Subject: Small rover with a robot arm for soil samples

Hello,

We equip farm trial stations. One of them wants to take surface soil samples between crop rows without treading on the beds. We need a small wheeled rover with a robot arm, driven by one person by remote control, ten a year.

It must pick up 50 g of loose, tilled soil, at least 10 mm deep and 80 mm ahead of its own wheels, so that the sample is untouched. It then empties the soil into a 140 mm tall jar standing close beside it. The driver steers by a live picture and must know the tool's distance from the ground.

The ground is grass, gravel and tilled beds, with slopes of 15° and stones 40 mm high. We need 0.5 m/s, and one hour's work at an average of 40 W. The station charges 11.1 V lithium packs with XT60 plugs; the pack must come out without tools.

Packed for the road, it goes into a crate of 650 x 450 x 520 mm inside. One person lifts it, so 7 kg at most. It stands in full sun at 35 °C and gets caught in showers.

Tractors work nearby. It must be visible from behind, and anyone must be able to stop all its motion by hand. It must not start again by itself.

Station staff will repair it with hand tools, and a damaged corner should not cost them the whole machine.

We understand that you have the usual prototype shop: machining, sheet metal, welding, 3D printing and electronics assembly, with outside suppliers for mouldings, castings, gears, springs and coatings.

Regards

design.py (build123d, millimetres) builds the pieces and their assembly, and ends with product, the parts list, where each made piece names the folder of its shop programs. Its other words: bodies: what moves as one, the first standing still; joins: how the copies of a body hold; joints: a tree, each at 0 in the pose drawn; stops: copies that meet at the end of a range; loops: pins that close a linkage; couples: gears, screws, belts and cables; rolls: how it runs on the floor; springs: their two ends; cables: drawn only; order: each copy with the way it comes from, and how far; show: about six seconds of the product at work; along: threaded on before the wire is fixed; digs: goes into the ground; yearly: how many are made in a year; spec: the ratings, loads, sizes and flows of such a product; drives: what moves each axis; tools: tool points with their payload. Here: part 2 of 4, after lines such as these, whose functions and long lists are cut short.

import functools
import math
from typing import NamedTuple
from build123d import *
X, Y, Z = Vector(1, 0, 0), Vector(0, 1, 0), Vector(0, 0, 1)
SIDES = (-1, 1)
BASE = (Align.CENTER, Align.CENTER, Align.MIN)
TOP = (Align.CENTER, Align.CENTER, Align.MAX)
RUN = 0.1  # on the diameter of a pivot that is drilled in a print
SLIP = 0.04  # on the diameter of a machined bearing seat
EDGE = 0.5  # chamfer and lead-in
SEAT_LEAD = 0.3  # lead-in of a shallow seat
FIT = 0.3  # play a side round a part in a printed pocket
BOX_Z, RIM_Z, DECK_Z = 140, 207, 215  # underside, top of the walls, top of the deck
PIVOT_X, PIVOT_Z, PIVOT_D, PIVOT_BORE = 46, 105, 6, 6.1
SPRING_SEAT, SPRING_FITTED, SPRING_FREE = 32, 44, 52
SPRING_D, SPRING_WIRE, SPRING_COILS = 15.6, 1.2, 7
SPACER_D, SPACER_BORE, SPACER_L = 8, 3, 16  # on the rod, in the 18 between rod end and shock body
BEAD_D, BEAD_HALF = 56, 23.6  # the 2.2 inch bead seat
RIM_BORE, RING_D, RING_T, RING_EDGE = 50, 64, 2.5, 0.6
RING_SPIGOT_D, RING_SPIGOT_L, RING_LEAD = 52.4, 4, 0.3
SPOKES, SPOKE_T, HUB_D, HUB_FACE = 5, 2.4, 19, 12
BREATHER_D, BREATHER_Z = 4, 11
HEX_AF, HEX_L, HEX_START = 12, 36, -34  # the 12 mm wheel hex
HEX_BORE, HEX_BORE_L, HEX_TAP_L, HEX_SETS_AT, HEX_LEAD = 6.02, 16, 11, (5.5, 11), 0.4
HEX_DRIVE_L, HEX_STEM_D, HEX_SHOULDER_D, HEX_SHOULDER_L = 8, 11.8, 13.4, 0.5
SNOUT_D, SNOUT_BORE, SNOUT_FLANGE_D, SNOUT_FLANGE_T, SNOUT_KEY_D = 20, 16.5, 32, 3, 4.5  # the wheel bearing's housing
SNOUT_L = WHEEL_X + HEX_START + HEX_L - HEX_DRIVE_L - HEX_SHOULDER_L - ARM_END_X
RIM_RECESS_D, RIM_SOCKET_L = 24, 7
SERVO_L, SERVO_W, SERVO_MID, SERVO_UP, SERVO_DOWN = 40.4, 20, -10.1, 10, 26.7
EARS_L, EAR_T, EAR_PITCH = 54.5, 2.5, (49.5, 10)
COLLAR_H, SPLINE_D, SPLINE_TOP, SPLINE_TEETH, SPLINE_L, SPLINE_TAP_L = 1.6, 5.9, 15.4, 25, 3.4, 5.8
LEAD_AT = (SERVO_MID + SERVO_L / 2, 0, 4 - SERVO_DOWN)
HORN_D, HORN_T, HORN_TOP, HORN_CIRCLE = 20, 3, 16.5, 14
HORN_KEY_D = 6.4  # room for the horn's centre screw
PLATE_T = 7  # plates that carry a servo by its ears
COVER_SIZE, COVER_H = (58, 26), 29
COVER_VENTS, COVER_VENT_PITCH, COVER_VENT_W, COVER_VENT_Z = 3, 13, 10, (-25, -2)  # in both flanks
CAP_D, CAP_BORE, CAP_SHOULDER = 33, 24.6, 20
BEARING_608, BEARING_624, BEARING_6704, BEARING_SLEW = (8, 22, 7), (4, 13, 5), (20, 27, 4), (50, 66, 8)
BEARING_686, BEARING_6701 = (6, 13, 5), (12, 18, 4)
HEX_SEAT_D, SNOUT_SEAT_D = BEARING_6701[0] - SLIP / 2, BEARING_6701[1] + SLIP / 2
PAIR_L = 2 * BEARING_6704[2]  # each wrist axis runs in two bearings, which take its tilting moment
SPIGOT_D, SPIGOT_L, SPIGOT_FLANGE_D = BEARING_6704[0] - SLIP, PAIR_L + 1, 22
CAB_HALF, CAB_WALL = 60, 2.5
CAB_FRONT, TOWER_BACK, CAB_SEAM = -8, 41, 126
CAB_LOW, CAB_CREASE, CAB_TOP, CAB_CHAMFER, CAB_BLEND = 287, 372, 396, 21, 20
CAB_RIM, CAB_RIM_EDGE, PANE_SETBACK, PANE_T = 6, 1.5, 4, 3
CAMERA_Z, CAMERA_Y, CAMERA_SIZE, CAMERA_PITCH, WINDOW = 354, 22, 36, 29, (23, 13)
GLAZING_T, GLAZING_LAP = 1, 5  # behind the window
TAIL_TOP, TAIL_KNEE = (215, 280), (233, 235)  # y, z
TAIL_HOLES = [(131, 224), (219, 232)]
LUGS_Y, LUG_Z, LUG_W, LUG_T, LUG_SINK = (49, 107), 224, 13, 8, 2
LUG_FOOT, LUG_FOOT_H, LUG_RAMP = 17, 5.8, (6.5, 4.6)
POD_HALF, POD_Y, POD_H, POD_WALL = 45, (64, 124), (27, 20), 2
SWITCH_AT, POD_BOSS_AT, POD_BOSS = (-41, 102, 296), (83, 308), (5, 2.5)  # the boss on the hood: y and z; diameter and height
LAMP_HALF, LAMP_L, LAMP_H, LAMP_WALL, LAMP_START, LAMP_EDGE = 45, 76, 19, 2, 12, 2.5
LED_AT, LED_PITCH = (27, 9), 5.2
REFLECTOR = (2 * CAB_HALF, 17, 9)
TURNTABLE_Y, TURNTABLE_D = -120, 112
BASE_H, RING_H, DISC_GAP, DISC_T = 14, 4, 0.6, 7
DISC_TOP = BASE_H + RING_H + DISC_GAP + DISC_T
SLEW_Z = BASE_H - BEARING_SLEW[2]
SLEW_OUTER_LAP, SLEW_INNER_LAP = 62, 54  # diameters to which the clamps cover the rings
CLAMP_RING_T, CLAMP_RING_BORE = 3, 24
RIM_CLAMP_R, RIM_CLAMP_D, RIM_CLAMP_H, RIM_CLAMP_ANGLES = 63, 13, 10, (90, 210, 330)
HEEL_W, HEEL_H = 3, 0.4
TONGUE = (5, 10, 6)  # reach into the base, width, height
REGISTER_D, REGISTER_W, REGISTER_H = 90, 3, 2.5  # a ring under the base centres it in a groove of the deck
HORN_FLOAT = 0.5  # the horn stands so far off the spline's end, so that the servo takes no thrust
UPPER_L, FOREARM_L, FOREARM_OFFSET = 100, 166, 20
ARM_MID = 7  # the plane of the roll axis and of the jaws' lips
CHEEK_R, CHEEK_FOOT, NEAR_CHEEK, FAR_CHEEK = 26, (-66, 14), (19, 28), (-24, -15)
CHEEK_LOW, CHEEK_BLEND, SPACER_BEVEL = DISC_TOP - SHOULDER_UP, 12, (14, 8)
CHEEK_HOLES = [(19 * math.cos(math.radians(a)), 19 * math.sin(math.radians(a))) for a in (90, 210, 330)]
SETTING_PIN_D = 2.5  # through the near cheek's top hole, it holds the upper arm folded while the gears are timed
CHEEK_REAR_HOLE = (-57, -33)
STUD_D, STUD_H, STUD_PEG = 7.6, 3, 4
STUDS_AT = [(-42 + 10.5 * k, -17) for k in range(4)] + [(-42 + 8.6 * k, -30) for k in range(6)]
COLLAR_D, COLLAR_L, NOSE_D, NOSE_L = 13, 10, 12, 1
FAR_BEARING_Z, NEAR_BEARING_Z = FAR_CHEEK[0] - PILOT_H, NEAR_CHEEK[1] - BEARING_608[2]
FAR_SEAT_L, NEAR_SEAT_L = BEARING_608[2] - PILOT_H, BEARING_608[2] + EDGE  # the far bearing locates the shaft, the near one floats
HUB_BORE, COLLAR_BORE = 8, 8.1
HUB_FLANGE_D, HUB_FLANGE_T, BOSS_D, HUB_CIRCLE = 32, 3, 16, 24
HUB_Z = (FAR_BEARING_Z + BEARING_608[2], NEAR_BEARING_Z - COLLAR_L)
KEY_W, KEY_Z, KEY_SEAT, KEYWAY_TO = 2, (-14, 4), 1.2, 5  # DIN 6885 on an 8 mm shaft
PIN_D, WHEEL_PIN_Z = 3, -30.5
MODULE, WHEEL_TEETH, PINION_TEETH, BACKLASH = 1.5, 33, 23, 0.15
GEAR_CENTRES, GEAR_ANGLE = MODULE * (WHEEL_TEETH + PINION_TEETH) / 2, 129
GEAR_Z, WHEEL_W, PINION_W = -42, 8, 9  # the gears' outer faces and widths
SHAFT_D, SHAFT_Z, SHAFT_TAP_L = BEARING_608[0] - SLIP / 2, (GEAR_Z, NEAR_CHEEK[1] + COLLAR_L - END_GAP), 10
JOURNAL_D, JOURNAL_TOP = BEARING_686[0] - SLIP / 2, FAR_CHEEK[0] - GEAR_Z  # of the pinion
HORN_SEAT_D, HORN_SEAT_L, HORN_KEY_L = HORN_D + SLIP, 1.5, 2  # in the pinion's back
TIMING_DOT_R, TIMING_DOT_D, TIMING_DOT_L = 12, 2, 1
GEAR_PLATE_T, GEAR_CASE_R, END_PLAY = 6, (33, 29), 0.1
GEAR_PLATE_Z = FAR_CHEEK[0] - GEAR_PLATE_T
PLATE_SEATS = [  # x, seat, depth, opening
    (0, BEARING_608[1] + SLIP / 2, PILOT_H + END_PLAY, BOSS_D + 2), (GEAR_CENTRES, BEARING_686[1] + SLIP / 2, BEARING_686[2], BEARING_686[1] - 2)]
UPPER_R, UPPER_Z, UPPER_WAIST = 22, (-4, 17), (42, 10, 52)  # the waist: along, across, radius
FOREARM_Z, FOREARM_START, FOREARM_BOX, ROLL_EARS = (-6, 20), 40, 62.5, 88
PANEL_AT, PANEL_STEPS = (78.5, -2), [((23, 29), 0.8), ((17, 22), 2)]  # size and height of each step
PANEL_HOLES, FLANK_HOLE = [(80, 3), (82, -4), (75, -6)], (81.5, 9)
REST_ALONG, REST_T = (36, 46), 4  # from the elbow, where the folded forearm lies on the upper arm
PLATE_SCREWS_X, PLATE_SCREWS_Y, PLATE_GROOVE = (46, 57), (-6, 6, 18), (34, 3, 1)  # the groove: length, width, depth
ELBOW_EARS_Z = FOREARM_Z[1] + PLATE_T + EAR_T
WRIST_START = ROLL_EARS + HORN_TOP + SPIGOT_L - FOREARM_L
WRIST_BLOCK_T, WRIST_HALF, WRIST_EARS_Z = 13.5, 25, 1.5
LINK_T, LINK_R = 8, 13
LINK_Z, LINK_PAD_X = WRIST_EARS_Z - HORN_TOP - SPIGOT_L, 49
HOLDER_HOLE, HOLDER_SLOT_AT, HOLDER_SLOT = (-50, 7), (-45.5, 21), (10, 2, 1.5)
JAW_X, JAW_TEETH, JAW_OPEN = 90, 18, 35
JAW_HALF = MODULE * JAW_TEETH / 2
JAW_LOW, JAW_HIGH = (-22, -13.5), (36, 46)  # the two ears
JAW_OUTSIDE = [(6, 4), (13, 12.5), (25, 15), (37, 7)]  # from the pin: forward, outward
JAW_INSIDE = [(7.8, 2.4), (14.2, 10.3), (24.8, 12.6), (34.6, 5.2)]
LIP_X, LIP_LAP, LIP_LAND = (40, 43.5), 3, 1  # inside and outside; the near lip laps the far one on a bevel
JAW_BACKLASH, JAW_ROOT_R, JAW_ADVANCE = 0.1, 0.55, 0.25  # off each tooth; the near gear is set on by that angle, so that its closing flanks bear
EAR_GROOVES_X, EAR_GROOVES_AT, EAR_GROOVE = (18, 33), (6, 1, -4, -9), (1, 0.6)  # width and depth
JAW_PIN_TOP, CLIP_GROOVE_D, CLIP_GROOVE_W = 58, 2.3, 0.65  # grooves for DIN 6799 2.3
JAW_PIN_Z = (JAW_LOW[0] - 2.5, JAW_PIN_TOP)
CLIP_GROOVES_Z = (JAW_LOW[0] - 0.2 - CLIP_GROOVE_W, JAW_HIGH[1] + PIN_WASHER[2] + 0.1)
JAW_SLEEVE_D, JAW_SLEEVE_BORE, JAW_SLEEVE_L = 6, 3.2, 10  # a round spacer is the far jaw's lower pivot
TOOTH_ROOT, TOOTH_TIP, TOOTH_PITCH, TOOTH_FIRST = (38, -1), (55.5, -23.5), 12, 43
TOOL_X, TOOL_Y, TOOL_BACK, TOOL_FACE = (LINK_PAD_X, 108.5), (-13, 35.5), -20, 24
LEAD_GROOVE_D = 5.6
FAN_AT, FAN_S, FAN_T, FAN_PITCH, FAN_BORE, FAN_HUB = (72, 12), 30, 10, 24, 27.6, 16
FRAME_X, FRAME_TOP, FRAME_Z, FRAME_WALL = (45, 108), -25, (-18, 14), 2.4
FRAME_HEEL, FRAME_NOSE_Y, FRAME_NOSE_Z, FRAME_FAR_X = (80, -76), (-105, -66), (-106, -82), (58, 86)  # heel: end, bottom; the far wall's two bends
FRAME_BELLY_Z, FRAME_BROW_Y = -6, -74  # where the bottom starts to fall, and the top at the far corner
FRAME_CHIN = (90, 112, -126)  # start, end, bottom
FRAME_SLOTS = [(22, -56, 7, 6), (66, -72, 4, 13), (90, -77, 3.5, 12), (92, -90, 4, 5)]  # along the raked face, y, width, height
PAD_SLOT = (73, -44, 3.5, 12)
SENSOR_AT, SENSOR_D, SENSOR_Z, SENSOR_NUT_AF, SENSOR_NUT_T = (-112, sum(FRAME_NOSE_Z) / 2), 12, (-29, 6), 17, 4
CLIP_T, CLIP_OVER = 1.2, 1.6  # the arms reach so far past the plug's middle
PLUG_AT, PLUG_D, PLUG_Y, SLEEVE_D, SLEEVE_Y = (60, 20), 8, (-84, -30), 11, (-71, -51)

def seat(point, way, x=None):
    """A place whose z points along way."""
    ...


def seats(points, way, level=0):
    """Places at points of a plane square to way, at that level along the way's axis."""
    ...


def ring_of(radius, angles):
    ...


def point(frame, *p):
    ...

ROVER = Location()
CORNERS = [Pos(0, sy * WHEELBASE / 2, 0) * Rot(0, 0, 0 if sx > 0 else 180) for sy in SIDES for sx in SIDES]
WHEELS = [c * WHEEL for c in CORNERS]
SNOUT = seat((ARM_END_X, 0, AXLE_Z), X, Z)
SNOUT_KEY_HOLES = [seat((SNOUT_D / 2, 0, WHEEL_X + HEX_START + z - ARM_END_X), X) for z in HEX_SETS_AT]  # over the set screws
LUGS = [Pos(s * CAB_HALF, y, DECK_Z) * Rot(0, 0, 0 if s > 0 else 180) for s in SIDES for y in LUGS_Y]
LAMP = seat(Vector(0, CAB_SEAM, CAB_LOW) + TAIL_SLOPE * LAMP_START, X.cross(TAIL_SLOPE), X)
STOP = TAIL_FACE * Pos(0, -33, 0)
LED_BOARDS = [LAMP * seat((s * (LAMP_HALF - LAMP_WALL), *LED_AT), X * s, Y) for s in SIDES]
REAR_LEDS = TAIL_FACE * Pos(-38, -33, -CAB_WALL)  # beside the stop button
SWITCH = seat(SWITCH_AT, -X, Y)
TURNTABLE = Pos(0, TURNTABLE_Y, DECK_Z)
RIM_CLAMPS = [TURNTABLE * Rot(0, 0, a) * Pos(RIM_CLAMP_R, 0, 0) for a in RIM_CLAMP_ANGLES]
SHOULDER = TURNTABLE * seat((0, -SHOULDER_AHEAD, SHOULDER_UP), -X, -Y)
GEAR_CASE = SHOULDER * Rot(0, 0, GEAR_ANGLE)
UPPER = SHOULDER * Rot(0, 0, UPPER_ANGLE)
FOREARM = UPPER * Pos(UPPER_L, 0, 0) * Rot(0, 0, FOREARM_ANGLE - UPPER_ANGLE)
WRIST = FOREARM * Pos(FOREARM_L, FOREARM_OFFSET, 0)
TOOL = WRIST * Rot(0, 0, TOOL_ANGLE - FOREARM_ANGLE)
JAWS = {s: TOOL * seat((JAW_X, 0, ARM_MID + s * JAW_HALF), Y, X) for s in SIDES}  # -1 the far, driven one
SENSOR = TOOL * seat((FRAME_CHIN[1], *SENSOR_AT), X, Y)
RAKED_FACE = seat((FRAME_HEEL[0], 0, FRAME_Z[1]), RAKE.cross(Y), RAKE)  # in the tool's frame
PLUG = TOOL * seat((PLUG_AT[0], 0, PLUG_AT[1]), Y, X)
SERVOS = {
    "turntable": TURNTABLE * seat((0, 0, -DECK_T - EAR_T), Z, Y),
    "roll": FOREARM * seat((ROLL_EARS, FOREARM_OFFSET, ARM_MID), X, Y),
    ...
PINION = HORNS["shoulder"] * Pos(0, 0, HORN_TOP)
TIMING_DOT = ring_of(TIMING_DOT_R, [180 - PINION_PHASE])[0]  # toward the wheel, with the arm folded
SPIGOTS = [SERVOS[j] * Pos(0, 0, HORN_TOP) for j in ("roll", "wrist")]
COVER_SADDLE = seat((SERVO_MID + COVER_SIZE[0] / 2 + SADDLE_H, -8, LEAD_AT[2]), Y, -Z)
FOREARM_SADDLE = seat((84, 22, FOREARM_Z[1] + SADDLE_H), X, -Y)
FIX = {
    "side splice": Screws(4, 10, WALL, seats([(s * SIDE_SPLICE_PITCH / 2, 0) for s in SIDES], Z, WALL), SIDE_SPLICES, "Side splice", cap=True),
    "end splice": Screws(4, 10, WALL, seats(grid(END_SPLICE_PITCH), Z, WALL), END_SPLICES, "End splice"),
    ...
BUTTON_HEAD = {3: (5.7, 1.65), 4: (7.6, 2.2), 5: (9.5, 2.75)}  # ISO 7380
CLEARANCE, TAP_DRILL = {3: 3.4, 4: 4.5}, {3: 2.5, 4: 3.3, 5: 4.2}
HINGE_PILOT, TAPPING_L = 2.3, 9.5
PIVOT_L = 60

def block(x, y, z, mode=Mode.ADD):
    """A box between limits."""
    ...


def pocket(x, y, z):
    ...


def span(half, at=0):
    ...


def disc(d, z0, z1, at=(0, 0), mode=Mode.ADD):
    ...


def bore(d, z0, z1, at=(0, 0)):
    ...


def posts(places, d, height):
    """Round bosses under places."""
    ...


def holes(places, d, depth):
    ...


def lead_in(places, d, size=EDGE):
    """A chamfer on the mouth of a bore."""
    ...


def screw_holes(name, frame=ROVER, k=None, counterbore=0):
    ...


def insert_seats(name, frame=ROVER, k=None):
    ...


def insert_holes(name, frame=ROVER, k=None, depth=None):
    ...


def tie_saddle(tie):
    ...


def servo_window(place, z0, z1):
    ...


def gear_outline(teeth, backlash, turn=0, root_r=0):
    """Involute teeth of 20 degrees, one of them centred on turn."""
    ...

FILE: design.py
def make_shock_spring():
    with BuildPart() as spring:
        disc(SPRING_D, 0, SPRING_FITTED)
        bore(SPRING_D - 2 * SPRING_WIRE, 0, SPRING_FITTED)
    return spring.part


def make_shock_spacer():
    """Pressed on the rod above its thread; it meets the shock's body and stops the wheel's rise."""
    with BuildPart() as spacer:
        disc(SPACER_D, 0, SPACER_L)
        bore(SPACER_BORE, 0, SPACER_L)
        lead_in([seat((0, 0, 0), -Z)], SPACER_BORE, SEAT_LEAD)
    return spacer.part


def make_wheel_bearing_housing():
    """On the swing arm's end, under the motor's screws. It reaches into the rim, so that its bearing carries the wheel near its middle."""
    with BuildPart() as housing:
        disc(SNOUT_FLANGE_D, 0, SNOUT_FLANGE_T)
        disc(SNOUT_D, 0, SNOUT_L)
        bore(SNOUT_BORE, 0, SNOUT_L)
        bore(SNOUT_SEAT_D, SNOUT_L - BEARING_6701[2] - EDGE, SNOUT_L)
        lead_in([Pos(0, 0, SNOUT_L)], SNOUT_SEAT_D, SEAT_LEAD)
        holes(SNOUT_KEY_HOLES, SNOUT_KEY_D, SNOUT_D / 2)
        screw_holes("motor", CORNERS[1] * SNOUT, 1)
    return housing.part


def make_hex_adapter():
    shoulder = HEX_L - HEX_DRIVE_L - HEX_SHOULDER_L
    with BuildPart() as adapter:
        with BuildSketch():
            RegularPolygon(HEX_AF / 2, 6, major_radius=False)
        extrude(amount=HEX_L)
        with BuildSketch(Plane.XZ):  # stem, bearing seat and shoulder
            stem, seat_r, start = HEX_STEM_D / 2, HEX_SEAT_D / 2, shoulder - BEARING_6701[2]
            Polygon((stem, 0), (stem, start - EDGE), (seat_r, start), (seat_r, shoulder), (HEX_SHOULDER_D / 2, shoulder),
                    (HEX_SHOULDER_D / 2, HEX_L - HEX_DRIVE_L), (HEX_AF, HEX_L - HEX_DRIVE_L), (HEX_AF, 0), align=None)
        revolve(axis=Axis.Z, mode=Mode.SUBTRACT)
        for mouth, d, depth in ((seat((0, 0, 0), -Z), HEX_BORE, HEX_BORE_L), (Pos(0, 0, HEX_L), 4, HEX_TAP_L)):
            holes([mouth], d, depth)
            lead_in([mouth], d, HEX_LEAD)
        bore(TAP_DRILL[4], 0, HEX_L)
        with Locations((0, 0, HEX_BORE_L)):
            Cone(HEX_BORE / 2, 0, 0.3 * HEX_BORE, align=BASE, mode=Mode.SUBTRACT)  # the drill's point
        holes([seat((0, HEX_AF / 2, z), Y) for z in HEX_SETS_AT], 4, HEX_AF / 2)  # set screws, on the shaft's flat
    return adapter.part


def make_rim():
    hub_r, bore_r, between = HUB_D / 2, RIM_BORE / 2, range(46, 406, 360 // SPOKES)
    with BuildPart() as rim:
        with BuildSketch(Plane.XY.offset(-BEAD_HALF)):  # spokes that fork toward the barrel
            with PolarLocations(0, SPOKES, 10):
                with Locations((hub_r + 1, 0)):
                    Rectangle(6, 1.6 * SPOKE_T)
                with Locations([Pos(hub_r + 2, 0) * Rot(0, 0, s * 21) for s in SIDES]):
                    Rectangle(bore_r - hub_r, SPOKE_T, align=(Align.MIN, Align.CENTER))
        extrude(amount=2 * BEAD_HALF)
        with BuildSketch(Plane.XZ):  # the dish
            Polygon((0, HUB_FACE), (hub_r + 1, HUB_FACE), (bore_r, BEAD_HALF - RING_SPIGOT_L), (BEAD_D / 2, BEAD_HALF - RING_SPIGOT_L), (BEAD_D / 2, BEAD_HALF), (0, BEAD_HALF), align=None)
        revolve(axis=Axis.Z, mode=Mode.SUBTRACT)
        disc(HUB_D, -BEAD_HALF, HUB_FACE)
        with BuildSketch(Plane.XY.offset(-BEAD_HALF)):
            Circle(BEAD_D / 2)
            Circle(bore_r, mode=Mode.SUBTRACT)
        extrude(amount=2 * BEAD_HALF)
        with BuildSketch(Plane.XY.offset(-BEAD_HALF), Plane.XY.offset(BEAD_HALF - RING_SPIGOT_L)):  # seats of the bead rings
            Circle(RING_SPIGOT_D / 2 + 0.15)
            Circle(bore_r - 0.5, mode=Mode.SUBTRACT)
        extrude(amount=RING_SPIGOT_L, mode=Mode.SUBTRACT)
        with BuildSketch(Plane.XY.offset(-BEAD_HALF)):
            RegularPolygon(HEX_AF / 2 + 0.15, 6, major_radius=False, rotation=30)
        extrude(amount=HEX_START + HEX_L + BEAD_HALF, mode=Mode.SUBTRACT)
        bore(RIM_RECESS_D, -BEAD_HALF, HEX_START + HEX_L - RIM_SOCKET_L)  # room for the bearing's housing
        screw_holes("wheel", WHEELS[0], 0, counterbore=4)
        holes(seats(ring_of(7, between), Z, HUB_FACE), 2.4, 2)
        holes([Rot(0, 0, a) * seat((BEAD_D / 2, 0, BREATHER_Z), X) for a in between], BREATHER_D, BEAD_D / 2 - bore_r + 1)
    return rim.part


def make_bead_ring():
    with BuildPart() as ring:
        with BuildSketch(Plane.XZ) as section:
            Polygon((RIM_BORE / 2, RING_T), (RIM_BORE / 2, RING_LEAD - RING_SPIGOT_L), (RING_SPIGOT_D / 2, RING_LEAD - RING_SPIGOT_L), (RING_SPIGOT_D / 2, 0), (RING_D / 2, 0), (RING_D / 2, RING_T), align=None)
            chamfer(section.vertices().group_by(Axis.Y)[-1], RING_EDGE)
            chamfer(section.vertices().group_by(Axis.Y)[0].sort_by(Axis.X)[-1], RING_LEAD)
        revolve(axis=Axis.Z)
    return ring.part


# ---------------------------------------------------------------- cab
def tower_outline(inset, low=DECK_Z):
    """The tower from the front, inset from its skin."""
    slope = math.atan2(CAB_TOP - CAB_CREASE, CAB_CHAMFER)
    right = [(CAB_HALF - inset, low), (CAB_HALF - inset, CAB_CREASE - inset * math.tan(math.pi / 4 - slope / 2)), (CAB_HALF - CAB_CHAMFER - inset * math.tan(slope / 2), CAB_TOP - inset)]
    return right + [(-x, z) for x, z in reversed(right)]


def cab_body(inset):
    with BuildPart() as body:
        with BuildSketch(Plane.YZ) as side:
            back, low, front = TOWER_BACK - inset, CAB_LOW - inset, CAB_FRONT + (PANE_SETBACK if inset else 0)
            Polygon((front, DECK_Z), (CAB_SEAM - inset, DECK_Z), (CAB_SEAM - inset, low), (back, low), (back, CAB_TOP), (front, CAB_TOP), align=None)
            fillet(side.vertices().sort_by_distance((back, low, 0))[0], CAB_BLEND + inset)
        extrude(amount=CAB_HALF, both=True)
        with BuildSketch(Plane.XZ):
            Polygon(*tower_outline(inset), align=None)
        extrude(amount=CAB_SEAM, both=True, mode=Mode.INTERSECT)
    return body.part


def make_cab():
    with BuildPart() as cab:
        add(cab_body(0))
        chamfer(cab.faces().sort_by(Axis.Y)[0].edges().sort_by(Axis.Z)[1:], CAB_RIM_EDGE)
        add(cab_body(CAB_WALL), mode=Mode.SUBTRACT)
        with BuildSketch(Plane.XZ.offset(-CAB_FRONT)):  # the rim that the panes lie behind
            Polygon(*tower_outline(CAB_RIM), align=None)
        extrude(amount=-PANE_SETBACK, mode=Mode.SUBTRACT)
        posts(insert_seats("camera"), 8, TOWER_BACK - CAMERA_Y - 1)
        with Locations(LUGS):
            block((-9, 0), span(5), (0, LUG_Z - DECK_Z + 5))
        pocket(span(30), (CAB_SEAM - CAB_WALL, CAB_SEAM), (DECK_Z + 15, CAB_LOW - 20))  # leads to the tail
        holes(seats([(-10, 98)], Z, CAB_LOW), 16, CAB_WALL)  # leads to the switch
        insert_holes("camera")
        insert_holes("lug")
        screw_holes("tail")
        screw_holes("pod")
    return cab.part


def pane_outline():
    return [(x, z - DECK_Z) for x, z in tower_outline(CAB_WALL + FIT, DECK_Z + FIT)]


def make_front_pane():
    outline = pane_outline()
    with BuildPart() as pane:
        with BuildSketch():
            Polygon(outline[0], outline[1], outline[4], outline[5], align=None)
            with Locations((0, CAMERA_Z - DECK_Z)):
                RectangleRounded(*WINDOW, 5, mode=Mode.SUBTRACT)
        extrude(amount=PANE_T)
    return pane.part


def make_camera_window():
    with BuildPart() as window:
        with BuildSketch():
            RectangleRounded(*[side + 2 * GLAZING_LAP for side in WINDOW], GLAZING_LAP)
        extrude(amount=GLAZING_T)
    return window.part


def make_visor():
    with BuildPart() as visor:
        with BuildSketch():
            Polygon(*pane_outline()[1:5], align=None)
        extrude(amount=PANE_T)
    return visor.part


def make_tail():
    outline = [(CAB_SEAM, DECK_Z), (TAIL_KNEE[0], DECK_Z), TAIL_KNEE, TAIL_TOP, (CAB_SEAM, CAB_LOW)]
    with BuildPart() as tail:
        with BuildSketch(Plane.YZ):
            Polygon(*outline, align=None)
        extrude(amount=CAB_HALF, both=True)
        offset(amount=-CAB_WALL, openings=tail.faces().sort_by(Axis.Y)[0], kind=Kind.INTERSECTION)
        for place in insert_seats("tail"):
            x, _, z = place.position
            block((math.copysign(CAB_HALF - 15, x), math.copysign(CAB_HALF - 1, x)), (CAB_SEAM, CAB_SEAM + 9), span(5, z))
        posts(insert_seats("lamp"), 9, 8)
        insert_holes("tail")
        insert_holes("lamp")
        holes([LAMP * Pos(0, LED_AT[0] + 5, 0)], 12, CAB_WALL + 1)  # the lamp's leads
        holes([STOP], 16.2, CAB_WALL + 1)
        holes([REAR_LEDS * Pos(*p, CAB_WALL) for p in ring_of(LED_PITCH, range(0, 360, 90))], 3.5, CAB_WALL + 1)
        for s in SIDES:
            holes(seats(TAIL_HOLES, X * s, s * CAB_HALF), 3.5, CAB_WALL - 1)
    return tail.part


def make_cab_lug():
    eye_z = LUG_Z - DECK_Z
    with BuildPart() as lug:
        with BuildSketch(Plane.YZ):
            with Locations((0, eye_z)):
                Circle(LUG_W / 2)
            Rectangle(LUG_W, eye_z, align=(Align.CENTER, Align.MIN))
        extrude(amount=LUG_T)
        with BuildSketch(Plane.XZ) as foot:
            Polygon((LUG_T, 0), (LUG_FOOT, 0), (LUG_FOOT, LUG_FOOT_H - LUG_RAMP[1]), (LUG_FOOT - LUG_RAMP[0], LUG_FOOT_H), (LUG_T, LUG_FOOT_H), align=None)
            fillet(foot.vertices().group_by(Axis.Y)[-1].sort_by(Axis.X)[-1], LUG_FOOT_H)
        extrude(amount=LUG_W / 2, both=True)
        screw_holes("lug", LUGS[2], 2, counterbore=LUG_SINK)
        insert_holes("lug foot", LUGS[2], 2, 4.6)
    return lug.part


def make_switch_pod():
    (front, rear), (high, low) = POD_Y, POD_H
    side, hood = -SWITCH_AT[0], 3
    with BuildPart() as pod:
        with BuildSketch(Plane.YZ):
            Polygon((front, CAB_LOW), (rear, CAB_LOW), (rear, CAB_LOW + low), (front, CAB_LOW + high), align=None)
        extrude(amount=POD_HALF, both=True)
        for level in (side, -POD_HALF):  # the sides lie back under a hood
            with BuildSketch(Plane.YZ.offset(level)):
                Polygon((front + 11, CAB_LOW), (rear, CAB_LOW), (rear, CAB_LOW + low - hood), (front + 11, CAB_LOW + low - hood), align=None)
            extrude(amount=POD_HALF - side, mode=Mode.SUBTRACT)
        pocket(span(side - POD_WALL), (front + POD_WALL, rear - POD_WALL), (CAB_LOW, CAB_LOW + low - POD_WALL + 0.4))
        posts(seats([POD_BOSS_AT], -X, -POD_HALF - POD_BOSS[1]), *POD_BOSS)
        posts(insert_seats("pod"), 9, low - 1)
        insert_holes("pod")
        holes([SWITCH], 12.2, POD_WALL)
    return pod.part


def lamp_dome(inset):
    half, length, height = LAMP_HALF - inset, LAMP_L - inset, LAMP_H - inset
    with BuildPart() as dome:
        with BuildSketch(Plane.YZ):
            with BuildLine():
                Polyline((40, height), (inset, height), (inset, 0), (length, 0))
                Spline((length, 0), (40, height), tangents=((-0.8, 1), (-1, 0)))
            make_face()
        extrude(amount=half, both=True)
    return dome.part


def make_lamp_housing():
    with BuildPart() as lamp:
        add(lamp_dome(0))
        fillet([e for s in (0, -1) for e in lamp.faces().sort_by(Axis.X)[s].edges() if e.center().Z > 1], LAMP_EDGE)
        add(lamp_dome(LAMP_WALL), mode=Mode.SUBTRACT)
        with Locations(insert_seats("lamp", LAMP)):
            Cylinder(5, LAMP_H, align=BASE)
        add(lamp_dome(0), mode=Mode.INTERSECT)
        screw_holes("lamp", LAMP, counterbore=LAMP_H)
        for board in LED_BOARDS:
            holes([LAMP.inverse() * board * Pos(*p, LAMP_WALL) for p in ring_of(LED_PITCH, range(0, 360, 90))], 3.5, LAMP_WALL)
    return lamp.part


def make_tail_reflector():
    with BuildPart() as bar:
        Box(*REFLECTOR, align=BASE)
        fillet(bar.edges().filter_by(Axis.X).group_by(Axis.Z)[-1], 4)
    return bar.part


# ---------------------------------------------------------------- turntable and shoulder
def make_turntable_base():
    reach, width, height = TONGUE
    with BuildPart() as base:
        disc(TURNTABLE_D, 0, BASE_H)
        disc(REGISTER_D - RUN, -REGISTER_H, 0)
        chamfer(base.edges().group_by(Axis.Z)[0], EDGE)
        bore(REGISTER_D - 2 * REGISTER_W, -REGISTER_H, 0)
        bore(SLEW_OUTER_LAP, 0, BASE_H)
        bore(BEARING_SLEW[1] + SLIP, SLEW_Z, BASE_H)
        lead_in([Pos(0, 0, BASE_H)], BEARING_SLEW[1] + SLIP)
        with Locations([Rot(0, 0, a) for a in RIM_CLAMP_ANGLES]):
            pocket((TURNTABLE_D / 2 - reach - FIT, TURNTABLE_D / 2), span(width / 2 + 0.2), (RIM_CLAMP_H - height, RIM_CLAMP_H + FIT))
        insert_holes("red ring", TURNTABLE)
    return base.part


def make_turntable_ring():
    with BuildPart() as ring:
        disc(TURNTABLE_D, BASE_H, BASE_H + RING_H)
        bore(SLEW_OUTER_LAP, BASE_H, BASE_H + RING_H)
        screw_holes("red ring", TURNTABLE, counterbore=RING_H)
    return ring.part


def make_turntable_disc():
    with BuildPart() as table:
        disc(TURNTABLE_D, DISC_TOP - DISC_T, DISC_TOP)
        chamfer(table.edges().group_by(Axis.Z)[-1], 0.6)
        disc(SLEW_INNER_LAP, BASE_H, DISC_TOP)
        disc(BEARING_SLEW[0] - SLIP, SLEW_Z, BASE_H)
        chamfer(table.edges().group_by(Axis.Z)[0], 0.5)
        bore(HORN_SEAT_D, SLEW_Z, SLEW_Z + HORN_FLOAT)
        bore(HORN_KEY_D, SLEW_Z, SLEW_Z + 3)
        screw_holes("turntable horn", TURNTABLE, counterbore=DISC_T)
        screw_holes("near cheek", TURNTABLE, counterbore=DISC_T - FIX["near cheek"].grip)
        screw_holes("far cheek", TURNTABLE, counterbore=DISC_T - FIX["far cheek"].grip)
        insert_holes("clamp ring", TURNTABLE)
    return table.part


def make_bearing_clamp_ring():
    with BuildPart() as ring:
        disc(SLEW_INNER_LAP, SLEW_Z - CLAMP_RING_T, SLEW_Z)
        bore(CLAMP_RING_BORE, SLEW_Z - CLAMP_RING_T, SLEW_Z)
        screw_holes("clamp ring", TURNTABLE)
    return ring.part


def make_rim_clamp():
    reach, width, height = TONGUE
    with BuildPart() as clamp:
        disc(RIM_CLAMP_D, 0, RIM_CLAMP_H)
        block((TURNTABLE_D / 2 - reach - RIM_CLAMP_R, 0), span(width / 2), (RIM_CLAMP_H - height, RIM_CLAMP_H))
        pocket((-RIM_CLAMP_D, RIM_CLAMP_D / 2 - HEEL_W), span(RIM_CLAMP_D), (0, HEEL_H))  # it stands on its heel, so that the tongue bears
        screw_holes("rim clamp", RIM_CLAMPS[0], 0)
    return clamp.part


def cheek(inner, outer, depth):
    """A cheek between two levels, with the seat of its 608 bearing on the outer side."""
    rear, front = CHEEK_FOOT
    crown = ring_of(CHEEK_R, (-46, 50, 140))
    mouth = seat((0, 0, outer), Z * math.copysign(1, outer))
    with BuildPart() as plate:
        with BuildSketch(Plane.XY.offset(min(inner, outer))) as outline:
            with BuildLine():
                ThreePointArc(*crown)
                Polyline(crown[2], (rear, CHEEK_LOW + 10), (rear, CHEEK_LOW), (front, CHEEK_LOW), (front, CHEEK_LOW + 10), crown[0])
            make_face()
            fillet([outline.vertices().sort_by_distance((*neck, 0))[0] for neck in (crown[0], (front, CHEEK_LOW + 10))], CHEEK_BLEND)
        extrude(amount=abs(outer - inner), dir=Z)
        holes([mouth], BEARING_608[1] + SLIP, depth)
        holes([mouth], BEARING_608[1] - 4, abs(outer - inner))
        lead_in([mouth], BEARING_608[1] + SLIP)
    return plate.part

def make_near_cheek():
    with BuildPart() as plate:
        add(cheek(*NEAR_CHEEK, NEAR_SEAT_L))
        screw_holes("spacer", SHOULDER)
        holes(seats(STUDS_AT, Z, NEAR_CHEEK[1]), STUD_PEG + 0.2, STUD_PEG)
        holes(seats(CHEEK_HOLES[1:] + [CHEEK_REAR_HOLE], Z, NEAR_CHEEK[1]), SETTING_PIN_D, 3)
        bore(SETTING_PIN_D, *NEAR_CHEEK, CHEEK_HOLES[0])
        insert_holes("near cheek", SHOULDER)
    return plate.part


def make_far_cheek():
    with BuildPart() as plate:
        add(cheek(*reversed(FAR_CHEEK), FAR_SEAT_L))
        screw_holes("spacer", SHOULDER)
        insert_holes("far cheek", SHOULDER)
        insert_holes("gear plate", SHOULDER, depth=FAR_CHEEK[1] - FAR_CHEEK[0])
    return plate.part


def make_cheek_spacer():
    with BuildPart() as spacer:
        with BuildSketch(Plane.XY.offset(FAR_CHEEK[1])):  # the bevel lets the upper arm down below the level
            front, top = CHEEK_FOOT[1], -CHEEK_R - 1
            Polygon((-12, CHEEK_LOW), (front, CHEEK_LOW), (front, top - SPACER_BEVEL[1]), (front - SPACER_BEVEL[0], top), (-12, top), align=None)
        extrude(amount=NEAR_CHEEK[0] - FAR_CHEEK[1], dir=Z)
        insert_holes("spacer", SHOULDER)
    return spacer.part


def make_cheek_stud():
    with BuildPart() as stud:
        disc(STUD_D, 0, STUD_H)
        chamfer(stud.edges().group_by(Axis.Z)[-1], 0.8)
        disc(STUD_PEG, 0.5 - STUD_PEG, 0)
        bore(3, 1, STUD_H)
    return stud.part


def key_outline(level):
    """The shaft's key, on a plane that faces +x."""
    with BuildSketch(Plane((level, 0, sum(KEY_Z) / 2), Z, X)) as outline:
        SlotOverall(KEY_Z[1] - KEY_Z[0], KEY_W)
    return outline.sketch


def make_shoulder_shaft():
    end = Pos(0, 0, SHAFT_Z[1])
    with BuildPart() as shaft:
        disc(SHAFT_D, *SHAFT_Z)
        chamfer(shaft.edges().filter_by(GeomType.CIRCLE), EDGE)
        holes([end], 5, SHAFT_TAP_L)
        holes([end], TAP_DRILL[5], SHAFT_TAP_L + 3)
        lead_in([end], 5, 0.2)
        extrude(key_outline(SHAFT_D / 2 - KEY_SEAT), KEY_W, dir=X, mode=Mode.SUBTRACT)
        holes([seat((0, SHAFT_D, WHEEL_PIN_Z), Y)], PIN_D, 2 * SHAFT_D)
    return shaft.part


def make_shaft_collar():
    """One each side of the near bearing."""
    with BuildPart() as collar:
        disc(COLLAR_D, 0, COLLAR_L)
        chamfer(collar.edges().group_by(Axis.Z)[0], (COLLAR_D - NOSE_D) / 2)  # bears on the inner ring only
        bore(COLLAR_BORE, 0, COLLAR_L)
        lead_in([seat((0, 0, 0), -Z)], COLLAR_BORE, SEAT_LEAD)
    return collar.part


def make_arm_hub():
    """It slides on over the key; the shaft's end screw clamps it between the bearings' inner rings."""
    face, (nose, end) = UPPER_Z[0], HUB_Z
    with BuildPart() as hub:
        disc(HUB_FLANGE_D, face - HUB_FLANGE_T, face)
        disc(BOSS_D, nose + NOSE_L, face)
        disc(NOSE_D, nose, face)
        disc(COLLAR_D, face, end)  # pilot in the upper arm
        chamfer(hub.edges().group_by(Axis.Z)[-1], EDGE)
        bore(HUB_BORE, nose, end)
        lead_in([seat((0, 0, nose), -Z)], HUB_BORE)
        pocket((0, KEYWAY_TO), span(KEY_W / 2), HUB_Z)
        screw_holes("hub", UPPER)
    return hub.part


def make_shoulder_wheel():
    nose = FAR_BEARING_Z
    with BuildPart() as wheel:
        extrude(Pos(0, 0, GEAR_Z) * gear_outline(WHEEL_TEETH, BACKLASH), WHEEL_W, dir=Z)
        disc(BOSS_D, GEAR_Z, nose - NOSE_L)
        disc(NOSE_D, GEAR_Z, nose)
        bore(HUB_BORE, GEAR_Z, nose)
        lead_in([Pos(0, 0, nose)], HUB_BORE)
        holes([seat((0, BOSS_D, WHEEL_PIN_Z), Y)], PIN_D, 2 * BOSS_D)
    return wheel.part


def make_shoulder_pinion():
    """Centred on the horn's rim; its journal runs in the gear plate's bearing."""
    back = seat((0, 0, -HORN_SEAT_L), -Z)
    with BuildPart() as pinion:
        extrude(Pos(0, 0, -HORN_SEAT_L) * gear_outline(PINION_TEETH, BACKLASH), HORN_SEAT_L + PINION_W, dir=Z)
        disc(JOURNAL_D, PINION_W, JOURNAL_TOP)
        chamfer(pinion.edges().group_by(Axis.Z)[-1], EDGE)
        holes([back], HORN_SEAT_D, HORN_SEAT_L)
        lead_in([back], HORN_SEAT_D, SEAT_LEAD)
        bore(HORN_KEY_D, 0, HORN_KEY_L)
        holes(seats([TIMING_DOT], Z, PINION_W), TIMING_DOT_D, TIMING_DOT_L)
        screw_holes("shoulder horn", PINION)
    return pinion.part


def gear_case_outline():
    large, small = GEAR_CASE_R
    lean = math.degrees(math.asin((large - small) / GEAR_CENTRES))
    (a, b), (c, d) = ring_of(large, [90 - lean])[0], ring_of(small, [90 - lean])[0]
    with BuildSketch() as outline:
        Circle(large)
        Polygon((a, b), (a, -b), (GEAR_CENTRES + c, -d), (GEAR_CENTRES + c, d), align=None)
        with Locations((GEAR_CENTRES, 0)):
            Circle(small)
    return outline.sketch


def gear_plate_blank():
    with BuildPart() as plate:
        extrude(Pos(0, 0, GEAR_PLATE_Z) * gear_case_outline(), GEAR_PLATE_T, dir=Z)
        for x, _, _, opening in PLATE_SEATS:  # they lap the bearings' outer rings
            bore(opening, GEAR_PLATE_Z, FAR_CHEEK[0], (x, 0))
    return plate.part


def make_gear_plate():
    """It holds the gears' centre distance: both seats are bored in one set-up."""
    with BuildPart() as plate:
        add(gear_plate_blank())
        for x, d, depth, _ in PLATE_SEATS:
            holes([Pos(x, 0, FAR_CHEEK[0])], d, depth)
            lead_in([Pos(x, 0, FAR_CHEEK[0])], d, SEAT_LEAD)
        screw_holes("gear plate", GEAR_CASE)
        holes(insert_seats("gear cover", GEAR_CASE), 3, GEAR_PLATE_T)
    return plate.part


def make_gear_cover():
    back = GEAR_Z - HORN_TOP + EAR_T
    with BuildPart() as cover:
        extrude(Pos(0, 0, back) * gear_case_outline(), GEAR_PLATE_Z - back, dir=Z)
        chamfer(cover.faces().sort_by(Axis.Z)[0].edges(), 1.5)
        for x, teeth, room in ((0, WHEEL_TEETH, 1.5), (GEAR_CENTRES, PINION_TEETH, 1)):
            bore(MODULE * (teeth + 2) + 2 * room, back + PLATE_T, GEAR_PLATE_Z, (x, 0))
        servo_window(GEAR_CASE.inverse() * SERVOS["shoulder"], EAR_T, EAR_T + PLATE_T)
        insert_holes("shoulder ears", GEAR_CASE, depth=PLATE_T)
        screw_holes("gear cover", GEAR_CASE, counterbore=20)
    return cover.part


def make_servo_cover():
    """In the servo's frame; it presses the ears on their plate."""
    length, width = COVER_SIZE
    with BuildPart() as cover:
        block(span(length / 2, SERVO_MID), span(width / 2), (-COVER_H, EAR_T - FIT))
        chamfer(cover.edges().filter_by(Axis.Z), 1)
        pocket(span(EARS_L / 2 + FIT, SERVO_MID), span(SERVO_W / 2 + FIT), (0, EAR_T))
        servo_window(ROVER, -SERVO_DOWN - 0.2, 0)
        pocket((0, length), span(2), (LEAD_AT[2] - 2.3, EAR_T))  # the lead's way out
        for s in SIDES:  # grooves along the face
            pocket(span(length / 2, SERVO_MID), span(0.4, s * EAR_PITCH[1] / 2), (-COVER_H, 0.4 - COVER_H))
        with Locations((SERVO_MID, 0, sum(COVER_VENT_Z) / 2)):  # the case is cooled through both flanks
            with GridLocations(COVER_VENT_PITCH, 0, COVER_VENTS, 1):
                Box(COVER_VENT_W, width, COVER_VENT_Z[1] - COVER_VENT_Z[0], mode=Mode.SUBTRACT)
        tie_saddle(COVER_SADDLE)
        screw_holes("elbow ears", SERVOS["elbow"], counterbore=2)
    return cover.part


# ---------------------------------------------------------------- links
def make_upper_arm():
    far, near = UPPER_Z
    along, across, radius = UPPER_WAIST
    with BuildPart() as arm:
        with BuildSketch(Plane.XY.offset(far)) as outline:
            with Locations((UPPER_L / 2, 0)):
                SlotCenterToCenter(UPPER_L, 2 * UPPER_R)
            with Locations((along, across + radius)):
                Circle(radius, mode=Mode.SUBTRACT)
            fillet(outline.vertices().filter_by(lambda v: v.Y > 0 and 1 < v.X < UPPER_L - 1), 10)
        extrude(amount=near - far)
        chamfer(arm.faces().sort_by(Axis.Z)[-1].edges(), 1.5)
        bore(COLLAR_D + FIT, far, near)
        lead_in([Pos(0, 0, near), seat((0, 0, far), -Z)], COLLAR_D + FIT)
        holes([UPPER.inverse() * SHOULDER * Pos(*CHEEK_HOLES[0], near)], SETTING_PIN_D, 6)
        horn = ELBOW_EARS_Z - HORN_TOP
        bore(HORN_D + 2 * FIT, horn, near, (UPPER_L, 0))
        lead_in([Pos(UPPER_L, 0, near)], HORN_D + 2 * FIT)
        bore(HORN_KEY_D, horn - 2.5, near, (UPPER_L, 0))
        screw_holes("elbow horn", UPPER, counterbore=5)
        insert_holes("hub", UPPER)
        insert_holes("idler", UPPER)
    return arm.part


def make_elbow_plate():
    near = FOREARM_Z[1]
    with BuildPart() as plate:
        with BuildSketch(Plane.XY.offset(near)) as outline:
            Polygon((-20, -17), (36, -17), (44, -21), (FOREARM_BOX + 2, -21), (FOREARM_BOX + 2, 27), (50, 27), (38, 17), (-20, 17), align=None)
            fillet(outline.vertices(), 3)
        extrude(amount=PLATE_T)
        servo_window(FOREARM.inverse() * SERVOS["elbow"], EAR_T, EAR_T + PLATE_T)
        with BuildSketch(Plane.XY.offset(near + PLATE_T)):  # between the rows of screws
            with Locations((sum(PLATE_SCREWS_X) / 2, PLATE_SCREWS_Y[1])):
                SlotOverall(*PLATE_GROOVE[:2], rotation=90)
        extrude(amount=-PLATE_GROOVE[2], mode=Mode.SUBTRACT)
        insert_holes("elbow ears", FOREARM, depth=PLATE_T)
        screw_holes("elbow plate", FOREARM)
    return plate.part


def make_idler_plate():
    far, mouth = FOREARM_Z[0], seat((0, 0, FOREARM_Z[0] - PLATE_T), -Z)
    with BuildPart() as plate:
        with BuildSketch(Plane.XY.offset(far - PLATE_T)) as outline:
            with BuildLine():
                ThreePointArc((0, 12), (-12, 0), (0, -12))
                Polyline((0, -12), (FOREARM_BOX, -12), (FOREARM_BOX, 25), (FOREARM_START, 25), (0, 12))
            make_face()
            fillet(outline.vertices().filter_by(lambda v: v.X > 1), 4)
        extrude(amount=PLATE_T, dir=Z)
        holes([mouth], BEARING_624[1] + SLIP, BEARING_624[2])
        holes([mouth], BEARING_624[1] - 3, PLATE_T)
        lead_in([mouth], BEARING_624[1] + SLIP)
        screw_holes("idler plate", FOREARM)
    return plate.part


def make_forearm_block():
    near = FOREARM_Z[1]
    middle = FOREARM_OFFSET + SERVO_MID
    servo = FOREARM.inverse() * SERVOS["roll"]
    with BuildPart() as body:
        block((ROLL_EARS - COVER_H - EDGE, ROLL_EARS + EAR_T - FIT), span(30, middle), FOREARM_Z)
        chamfer(body.edges().filter_by(Axis.X), 1)
        block((FOREARM_START, FOREARM_BOX), (-11, 25), FOREARM_Z)
        with BuildSketch(Plane.XY.offset(FOREARM_Z[0])) as heel:  # the heel that the folded arm is parked on
            sole = [(REST_ALONG[0], REST_T), (REST_ALONG[0], 0), (REST_ALONG[1], 0), (REST_ALONG[1], REST_T)]
            Polygon(*[tuple(point(FOREARM.inverse() * UPPER, UPPER_L - along, -UPPER_R - off, 0))[:2] for along, off in sole],
                    (PLATE_SCREWS_X[0] + 4, -11), (FOREARM_START, -11), align=None)
            fillet(heel.vertices().sort_by(Axis.Y)[:3], 1.5)
        extrude(amount=UPPER_Z[1] - FOREARM_Z[0], dir=Z)
        for size, height in PANEL_STEPS:  # raised panel
            with BuildSketch(Plane.XY.offset(near)):
                with Locations(PANEL_AT):
                    RectangleRounded(*size, size[0] / 4)
            extrude(amount=height)
        holes(seats(PANEL_HOLES, Z, near + height) + seats([FLANK_HOLE], -Y, middle - 30), 2.5, height)
        tie_saddle(FOREARM_SADDLE)
        servo_window(servo, -SERVO_DOWN - FIT, EAR_T)
        with Locations(servo):
            pocket(span(EARS_L / 2 + FIT, SERVO_MID), span(SERVO_W / 2 + FIT), (0, EAR_T))
            pocket((0, 30), span(2), (LEAD_AT[2] - 2.3, EAR_T))  # the lead's way out
        screw_holes("roll ears", FOREARM, counterbore=ROLL_EARS - FOREARM_START)  # on through the heel
        insert_holes("elbow plate", FOREARM)
        insert_holes("idler plate", FOREARM)
    return body.part


def bearing_cap(joint, low):
    """In the servo's frame: holds two 6704 bearings over the horn, and the ear screws' inserts."""
    top = HORN_TOP + PAIR_L
    with BuildPart() as cap:
        with BuildSketch(Plane.XY.offset(low)):
            with Locations((SERVO_MID, 0)):
                RectangleRounded(*COVER_SIZE, 8)
        extrude(amount=CAP_SHOULDER - low)
        disc(CAP_D, low, top)
        servo_window(ROVER, 0, SERVO_UP + 0.5)
        pocket((-14, 0), span(6), (0, SERVO_UP + COLLAR_H + 0.5))
        bore(CAP_BORE, low, top)
        bore(BEARING_6704[1] + SLIP, HORN_TOP, top)
        lead_in([Pos(0, 0, top)], BEARING_6704[1] + SLIP)
        insert_holes(f"{joint} ears", SERVOS[joint], depth=min(7, HORN_TOP - low - 1.5))
    return cap.part


def make_roll_cap():
    return bearing_cap("roll", EAR_T)


def make_wrist_cap():
    return bearing_cap("wrist", EAR_T + PLATE_T)


def make_horn_spigot():
    with BuildPart() as spigot:
        disc(SPIGOT_D, 0, SPIGOT_L)
        chamfer(spigot.edges().group_by(Axis.Z)[0], EDGE)
        disc(SPIGOT_FLANGE_D, PAIR_L, SPIGOT_L)  # bears on the inner ring
        bore(HORN_KEY_D, 0, SPIGOT_L)
        screw_holes("roll horn", SPIGOTS[0])
    return spigot.part


def make_wrist_holder():
    front, near = WRIST_START + WRIST_BLOCK_T, WRIST_EARS_Z - EAR_T
    far = near - PLATE_T
    with BuildPart() as holder:
        block((WRIST_START, front), span(WRIST_HALF), (far, FOREARM_Z[1]))
        chamfer(holder.edges().filter_by(Axis.X).group_by(Axis.Z)[-1], 0.8)
        with BuildSketch(Plane.XY.offset(far)) as plate:
            Polygon((front, -20), (front + 24, -15), (19, -15), (19, 15), (front + 24, 15), (front, 20), align=None)
            fillet(plate.vertices().group_by(Axis.X)[-1], 10)
        extrude(amount=PLATE_T)
        for s in SIDES:  # gussets beside the servo
            with BuildSketch(Plane.XZ.offset(s * 12)):
                Polygon((front, near), (front + 20, near), (front, near + 8), align=None)
            extrude(amount=1.5, both=True)
        servo_window(WRIST.inverse() * SERVOS["wrist"], EAR_T, EAR_T + PLATE_T)
        holes(seats([HOLDER_HOLE], -Y, -WRIST_HALF), 2.5, 2)
        with Locations((*HOLDER_SLOT_AT, FOREARM_Z[1])):
            Box(*HOLDER_SLOT, align=TOP, mode=Mode.SUBTRACT)
        screw_holes("wrist ears", WRIST)
        screw_holes("roll horn", WRIST, counterbore=WRIST_BLOCK_T - 8)
    return holder.part


def make_tool_link():
    with BuildPart() as link:
        with BuildSketch(Plane.XY.offset(LINK_Z - LINK_T)) as outline:
            with BuildLine():
                ThreePointArc((0, LINK_R), (-LINK_R, 0), (0, -LINK_R))
                Polyline((0, -LINK_R), (TOOL_X[0], -21), (72, -21), (72, -8), (58, 10), (0, LINK_R))
            make_face()
            fillet(outline.vertices().filter_by(lambda v: v.X > 1), 4)
        extrude(amount=LINK_T + TOOL_BACK - LINK_Z, dir=Z)
        pocket((-LINK_R, LINK_PAD_X), span(2 * LINK_R), (LINK_Z, TOOL_BACK))  # leaves a pad for the tool block
        screw_holes("wrist horn", TOOL)
        screw_holes("link", TOOL, counterbore=LINK_T)
    return link.part


# ---------------------------------------------------------------- grab
def make_tool_block():
    (rear, nose), (low, high) = TOOL_X, TOOL_Y
    ears, near_pin = JAW_HIGH[0] - HORN_TOP, ARM_MID + JAW_HALF
    floor, wall = ears - SERVO_DOWN - FIT, ARM_MID - 2.5
    servo = TOOL.inverse() * SERVOS["jaw"]
    with BuildPart() as body:
        block((rear, nose), (low, ears), (TOOL_BACK, ARM_MID + 2))
        chamfer(body.edges().filter_by(Axis.Y).group_by(Axis.X)[-1], 3.5)
        block((FAN_AT[0] - FAN_S / 2 - 1, JAW_X + 3.5), (low, FAN_AT[1] + FAN_S / 2 + 1), (wall, TOOL_FACE))
        block(span(3.5, JAW_X), (low, high), (ARM_MID + 2, TOOL_FACE))  # post for the near jaw's pin
        block((rear, 72), (FRAME_TOP, low), (TOOL_BACK, TOOL_FACE - 7))  # leg for the frame
        block(span(FAN_S / 2, FAN_AT[0]), (low, FAN_AT[1] - FAN_S / 2 - FIT), (TOOL_FACE, TOOL_FACE + FAN_T - 1))  # ledge under the fan
        holes(seats([(FAN_AT[0] + x, low + 4.8) for x in (-9, 0, 9)], Z, TOOL_FACE + FAN_T - 1), 6, 5)
        servo_window(servo, -SERVO_DOWN - FIT, 0)
        holes([servo * Pos(LEAD_AT[0] + EDGE, 0, 0)], LEAD_GROOVE_D, SERVO_DOWN + FIT)  # the lead goes down this groove as the servo drops in
        with Locations(seat((JAW_X + 9, floor, ARM_MID - 7.5), Y)):
            bore(15.5, 0, 9)  # the lead's way round the case
        pocket((FAN_AT[0], JAW_X + 9), (floor, floor + 9), (ARM_MID - 4, ARM_MID))
        bore(FAN_BORE - 2, ARM_MID - 4, TOOL_FACE, FAN_AT)  # the fan draws air past the servo
        pocket((rear, FAN_AT[0]), (floor, FAN_AT[1] + 4), (ARM_MID - 4, ARM_MID + 9))
        holes([seat((JAW_X, high, near_pin), Y)], PIN_D + RUN, high - low)
        insert_holes("jaw pivot", TOOL, depth=floor - low)
        for name in ("jaw ears", "link", "frame", "fan"):
            insert_holes(name, TOOL)
    return body.part


def jaw(side):
    """About its pin: X forward, Z along the pin. The near jaw (side 1) bulges toward -Y."""
    flip = lambda points: [(p, -side * q) for p, q in points]
    (inner, outer), lap = LIP_X, side * LIP_LAP / 2
    lip = flip([(outer, -JAW_HALF - lap), (outer - LIP_LAND, -JAW_HALF - lap), (inner + LIP_LAND, lap - JAW_HALF), (inner, lap - JAW_HALF)])
    outside, inside = flip(JAW_OUTSIDE) + lip[:1], flip(JAW_INSIDE) + lip[-1:]
    gear = gear_outline(JAW_TEETH, JAW_BACKLASH, (180 / JAW_TEETH - JAW_ADVANCE) * (side > 0), JAW_ROOT_R)
    aim = Vector(*flip([TOOTH_TIP])[0]) - Vector(*flip([TOOTH_ROOT])[0])
    with BuildPart() as shell:
        with BuildSketch(Plane.XY.offset(JAW_LOW[0])):
            with BuildLine():
                Spline(*outside)
                Spline(*inside)
                Line(outside[0], inside[0])
                Polyline(*lip)
            make_face()
        extrude(amount=JAW_HIGH[1] - JAW_LOW[0], dir=Z)
        if side < 0:  # room for the servo's nose
            bore(45, JAW_LOW[1], JAW_HIGH[0])
        for z0, z1 in (JAW_LOW, JAW_HIGH):
            with BuildSketch(Plane.XY.offset(z0)):
                with BuildLine():
                    Spline(*outside)
                    Polyline(*lip, *flip([(17, lap - JAW_HALF), (6, -5)]), outside[0])
                make_face()
            extrude(amount=z1 - z0, dir=Z)
            extrude(Pos(0, 0, z0) * gear, z1 - z0, dir=Z)
        for k in range(6 if side > 0 else 5):  # the two rows of teeth interlock
            z = TOOTH_FIRST - TOOTH_PITCH * (k + (side < 0) / 2)
            for at, size in ((TOOTH_ROOT, (5.8, 6)), (TOOTH_TIP, (2.4, 2.4))):
                with BuildSketch(Plane((*flip([at])[0], z), Z, aim)):
                    Rectangle(*size)
            loft()
            disc(2.6, *span(1.3, z), flip([TOOTH_TIP])[0])
        for q in EAR_GROOVES_AT:
            pocket(EAR_GROOVES_X, span(EAR_GROOVE[0] / 2, -side * q), (JAW_HIGH[1] - EAR_GROOVE[1], JAW_HIGH[1]))
        if side > 0:
            bore(PIN_D + RUN, JAW_LOW[0], JAW_HIGH[1])
        else:
            bore(JAW_SLEEVE_D + RUN, *JAW_LOW)
            bore(HORN_KEY_D, *JAW_HIGH)
            screw_holes("jaw horn", JAWS[side], counterbore=1)
    return shell.part


def make_near_jaw():
    return jaw(1)


def make_far_jaw():
    return jaw(-1)


def make_near_jaw_pin():
    """It slides through ears and block between two E-clips, and is pulled to change a jaw."""
    with BuildPart() as pin:
        disc(PIN_D, *JAW_PIN_Z)
        chamfer(pin.edges().filter_by(GeomType.CIRCLE), SEAT_LEAD)
        with BuildSketch(*[Plane.XY.offset(z) for z in CLIP_GROOVES_Z]):
            Circle(PIN_D)
            Circle(CLIP_GROOVE_D / 2, mode=Mode.SUBTRACT)
        extrude(amount=CLIP_GROOVE_W, mode=Mode.SUBTRACT)
    return pin.part


def frame_body(inset):
    """The channel, or the room in it, which is open below."""
    (rear, front), (far, near), (nose_far, nose_near), (nose_low, nose_high) = FRAME_X, FRAME_Z, FRAME_NOSE_Z, FRAME_NOSE_Y
    (heel_end, heel_low), reach = FRAME_HEEL, 2 * FRAME_X[1]
    with BuildPart() as body:
        with BuildSketch(Plane.XZ):  # from above
            Polygon((rear, near), (rear, far), (FRAME_FAR_X[0], far), (FRAME_FAR_X[1], nose_far), (front, nose_far), (front, nose_near), (heel_end, near), align=None)
            offset(amount=-inset, kind=Kind.INTERSECTION)
        extrude(amount=reach, both=True)
        with BuildSketch():  # from the side
            Polygon((rear, FRAME_TOP - 10), (rear, -reach), (front, -reach), (front, nose_high), (heel_end, FRAME_TOP - 6), (heel_end - 8, FRAME_TOP), (rear + 4, FRAME_TOP), align=None)
            offset(amount=-inset, kind=Kind.INTERSECTION)
        extrude(amount=reach, both=True, mode=Mode.INTERSECT)
        with BuildSketch(Plane.YZ):  # from the front
            bottom = [(-reach, nose_far), (-reach, near)] if inset else [(nose_low, nose_far), (nose_low, nose_near), (heel_low, FRAME_BELLY_Z), (heel_low, near)]
            Polygon((FRAME_TOP, near), (FRAME_TOP, far), (FRAME_BROW_Y, nose_far), *bottom, align=None)
            offset(amount=-inset, kind=Kind.INTERSECTION)
        extrude(amount=reach, mode=Mode.INTERSECT)
    return body.part


def make_tool_frame():
    """A cranked channel that is open below; its chin carries the distance sensor."""
    near, (heel_end, heel_low), (chin_far, chin_near) = FRAME_Z[1], FRAME_HEEL, FRAME_NOSE_Z
    chin_start, chin_end, chin_low = FRAME_CHIN
    t, brow = FRAME_WALL, SENSOR_AT[0] + 15
    with BuildPart() as frame:
        add(frame_body(0))
        block((68, heel_end), (heel_low + 10, FRAME_TOP - 6), (near, near + 3))  # raised pad
        add(frame_body(t), mode=Mode.SUBTRACT)
        with BuildSketch(Plane.XY.offset(chin_far)):
            Polygon((chin_start, brow), (chin_start, chin_low + 8), (chin_start + 8, chin_low), (chin_end - 3, chin_low), (chin_end, chin_low + 3), (chin_end, brow), align=None)
        extrude(amount=chin_near - chin_far, dir=Z)
        pocket((chin_start, chin_end - t), (chin_low, brow - t), (chin_far + t, chin_near - t))
        for face, slots in ((RAKED_FACE, FRAME_SLOTS), (Pos(0, 0, near + 3), [PAD_SLOT])):
            with BuildSketch(Plane(face)):
                for x, y, width, height in slots:
                    with Locations((x, y)):
                        RectangleRounded(width, height, 1.5)
            extrude(amount=-t - 3, mode=Mode.SUBTRACT)
        for y in (SLEEVE_Y[0] - 2.8, SLEEVE_Y[1] + 2.8):  # clips for the plug, each side of its sleeve
            block(span(PLUG_D / 2 + CLIP_T, PLUG_AT[0]), span(2.2, y), (near, PLUG_AT[1] + CLIP_OVER))
            for s in SIDES:  # slots free the arms down to the wall
                pocket((PLUG_AT[0] + s * 1.5, PLUG_AT[0] + s * PLUG_D / 2), span(2.2, y), (near, PLUG_AT[1]))
        with Locations(TOOL.inverse() * PLUG):
            bore(PLUG_D, *PLUG_Y)
        holes([TOOL.inverse() * SENSOR], SENSOR_D + 0.3, t)
        screw_holes("frame", TOOL)
    return frame.part


# ---------------------------------------------------------------- bought parts
@functools.cache
def make_button_screw(d, length):
    head, height = BUTTON_HEAD[d]
    with BuildPart() as screw:
        with BuildSketch(Plane.XZ):
            with BuildLine():
                Polyline((0.4 * d, height), (0, height), (0, -length), (0.38 * d, -length), (d / 2, 0.12 * d - length), (d / 2, 0), (head / 2, 0), (head / 2, 0.15 * height))
                RadiusArc((head / 2, 0.15 * height), (0.4 * d, height), -d)
            make_face()
        revolve(axis=Axis.Z)
        with BuildSketch(Plane.XY.offset(height)):
            RegularPolygon((d + 1) / 4, 6, major_radius=False)
        extrude(amount=-0.65 * height, mode=Mode.SUBTRACT)
    return screw.part


def cap_head(d, height, across_flats):
    with BuildPart() as head:
        disc(d, 0, height)
        chamfer(head.edges().group_by(Axis.Z)[-1], 0.3)
        with BuildSketch(Plane.XY.offset(height)):
            RegularPolygon(across_flats / 2, 6, major_radius=False)
        extrude(amount=-0.55 * height, mode=Mode.SUBTRACT)
    return head.part


@functools.cache
def make_cap_screw(length):
    """M4, ISO 4762."""
    with BuildPart() as screw:
        add(cap_head(7, 4, 3))
        disc(4, -length, 0)
        chamfer(screw.edges().group_by(Axis.Z)[0], 0.48)
    return screw.part


def make_shock_bolt():
    with BuildPart() as bolt:
        add(cap_head(5.5, 3, 2.5))
        disc(3, -45, 0)
    return bolt.part


def make_pivot_screw():
    """ISO 7379; the shoulder ends on z = 0."""
    with BuildPart() as screw:
        with Locations((0, 0, PIVOT_L)):
            add(cap_head(10, 4.5, 3))
        disc(PIVOT_D, 0, PIVOT_L)
        disc(5, -9.5, 0)
        chamfer(screw.edges().group_by(Axis.Z)[0], 0.5)
    return screw.part


def make_hinge_screw():
    with BuildPart() as screw:
        disc(5.5, 0, 2.4)
        fillet(screw.edges().group_by(Axis.Z)[-1], 1.2)
        disc(2.9, 2.3 - TAPPING_L, 0)
        with Locations((0, 0, -TAPPING_L)):
            Cone(0.3, 1.45, 2.3, align=BASE)
        for size in ((3, 0.7), (0.7, 3)):
            pocket(span(size[0] / 2), span(size[1] / 2), (1.2, 2.4))
    return screw.part


def make_set_screw():
    with BuildPart() as screw:
        disc(4, -4, 0)
        chamfer(screw.edges().group_by(Axis.Z)[0], 0.48)
        with BuildSketch():
            RegularPolygon(1, 6, major_radius=False)
        extrude(amount=-1.5, mode=Mode.SUBTRACT)
    return screw.part


def nut(d, across_flats, height, collar=0):
    """A locknut's collar stands on the hexagon."""
    with BuildPart() as body:
        with BuildSketch():
            RegularPolygon(across_flats / 2, 6, major_radius=False)
        extrude(amount=height)
        if collar:
            disc(0.94 * across_flats, height, height + collar)
        bore(d, 0, height + collar)
    return body.part


def tube(inner, outer, z0, z1):
    with BuildPart() as body:
        disc(outer, z0, z1)
        bore(inner, z0, z1)
    return body.part


@functools.cache
def make_insert(d, length):
    return tube(d, d + 1, -length, 0)


def rod(d, length, edge):
    with BuildPart() as body:
        disc(d, 0, length)
        chamfer(body.edges().filter_by(GeomType.CIRCLE), edge)
    return body.part


def bearing_rings(size):
    """Outer ring with its balls and shields, and inner ring."""
    inner, outer, width = size
    split = inner + 0.3 * (outer - inner)
    with BuildPart() as outer_ring:
        add(rod(outer, width, 0.3))
        bore(split + 0.1, 0, width)
    with BuildPart() as inner_ring:
        add(tube(inner, split, 0, width))
        chamfer(inner_ring.edges().filter_by(GeomType.CIRCLE).group_by(SortBy.RADIUS)[0], 0.2)
    return outer_ring.part, inner_ring.part
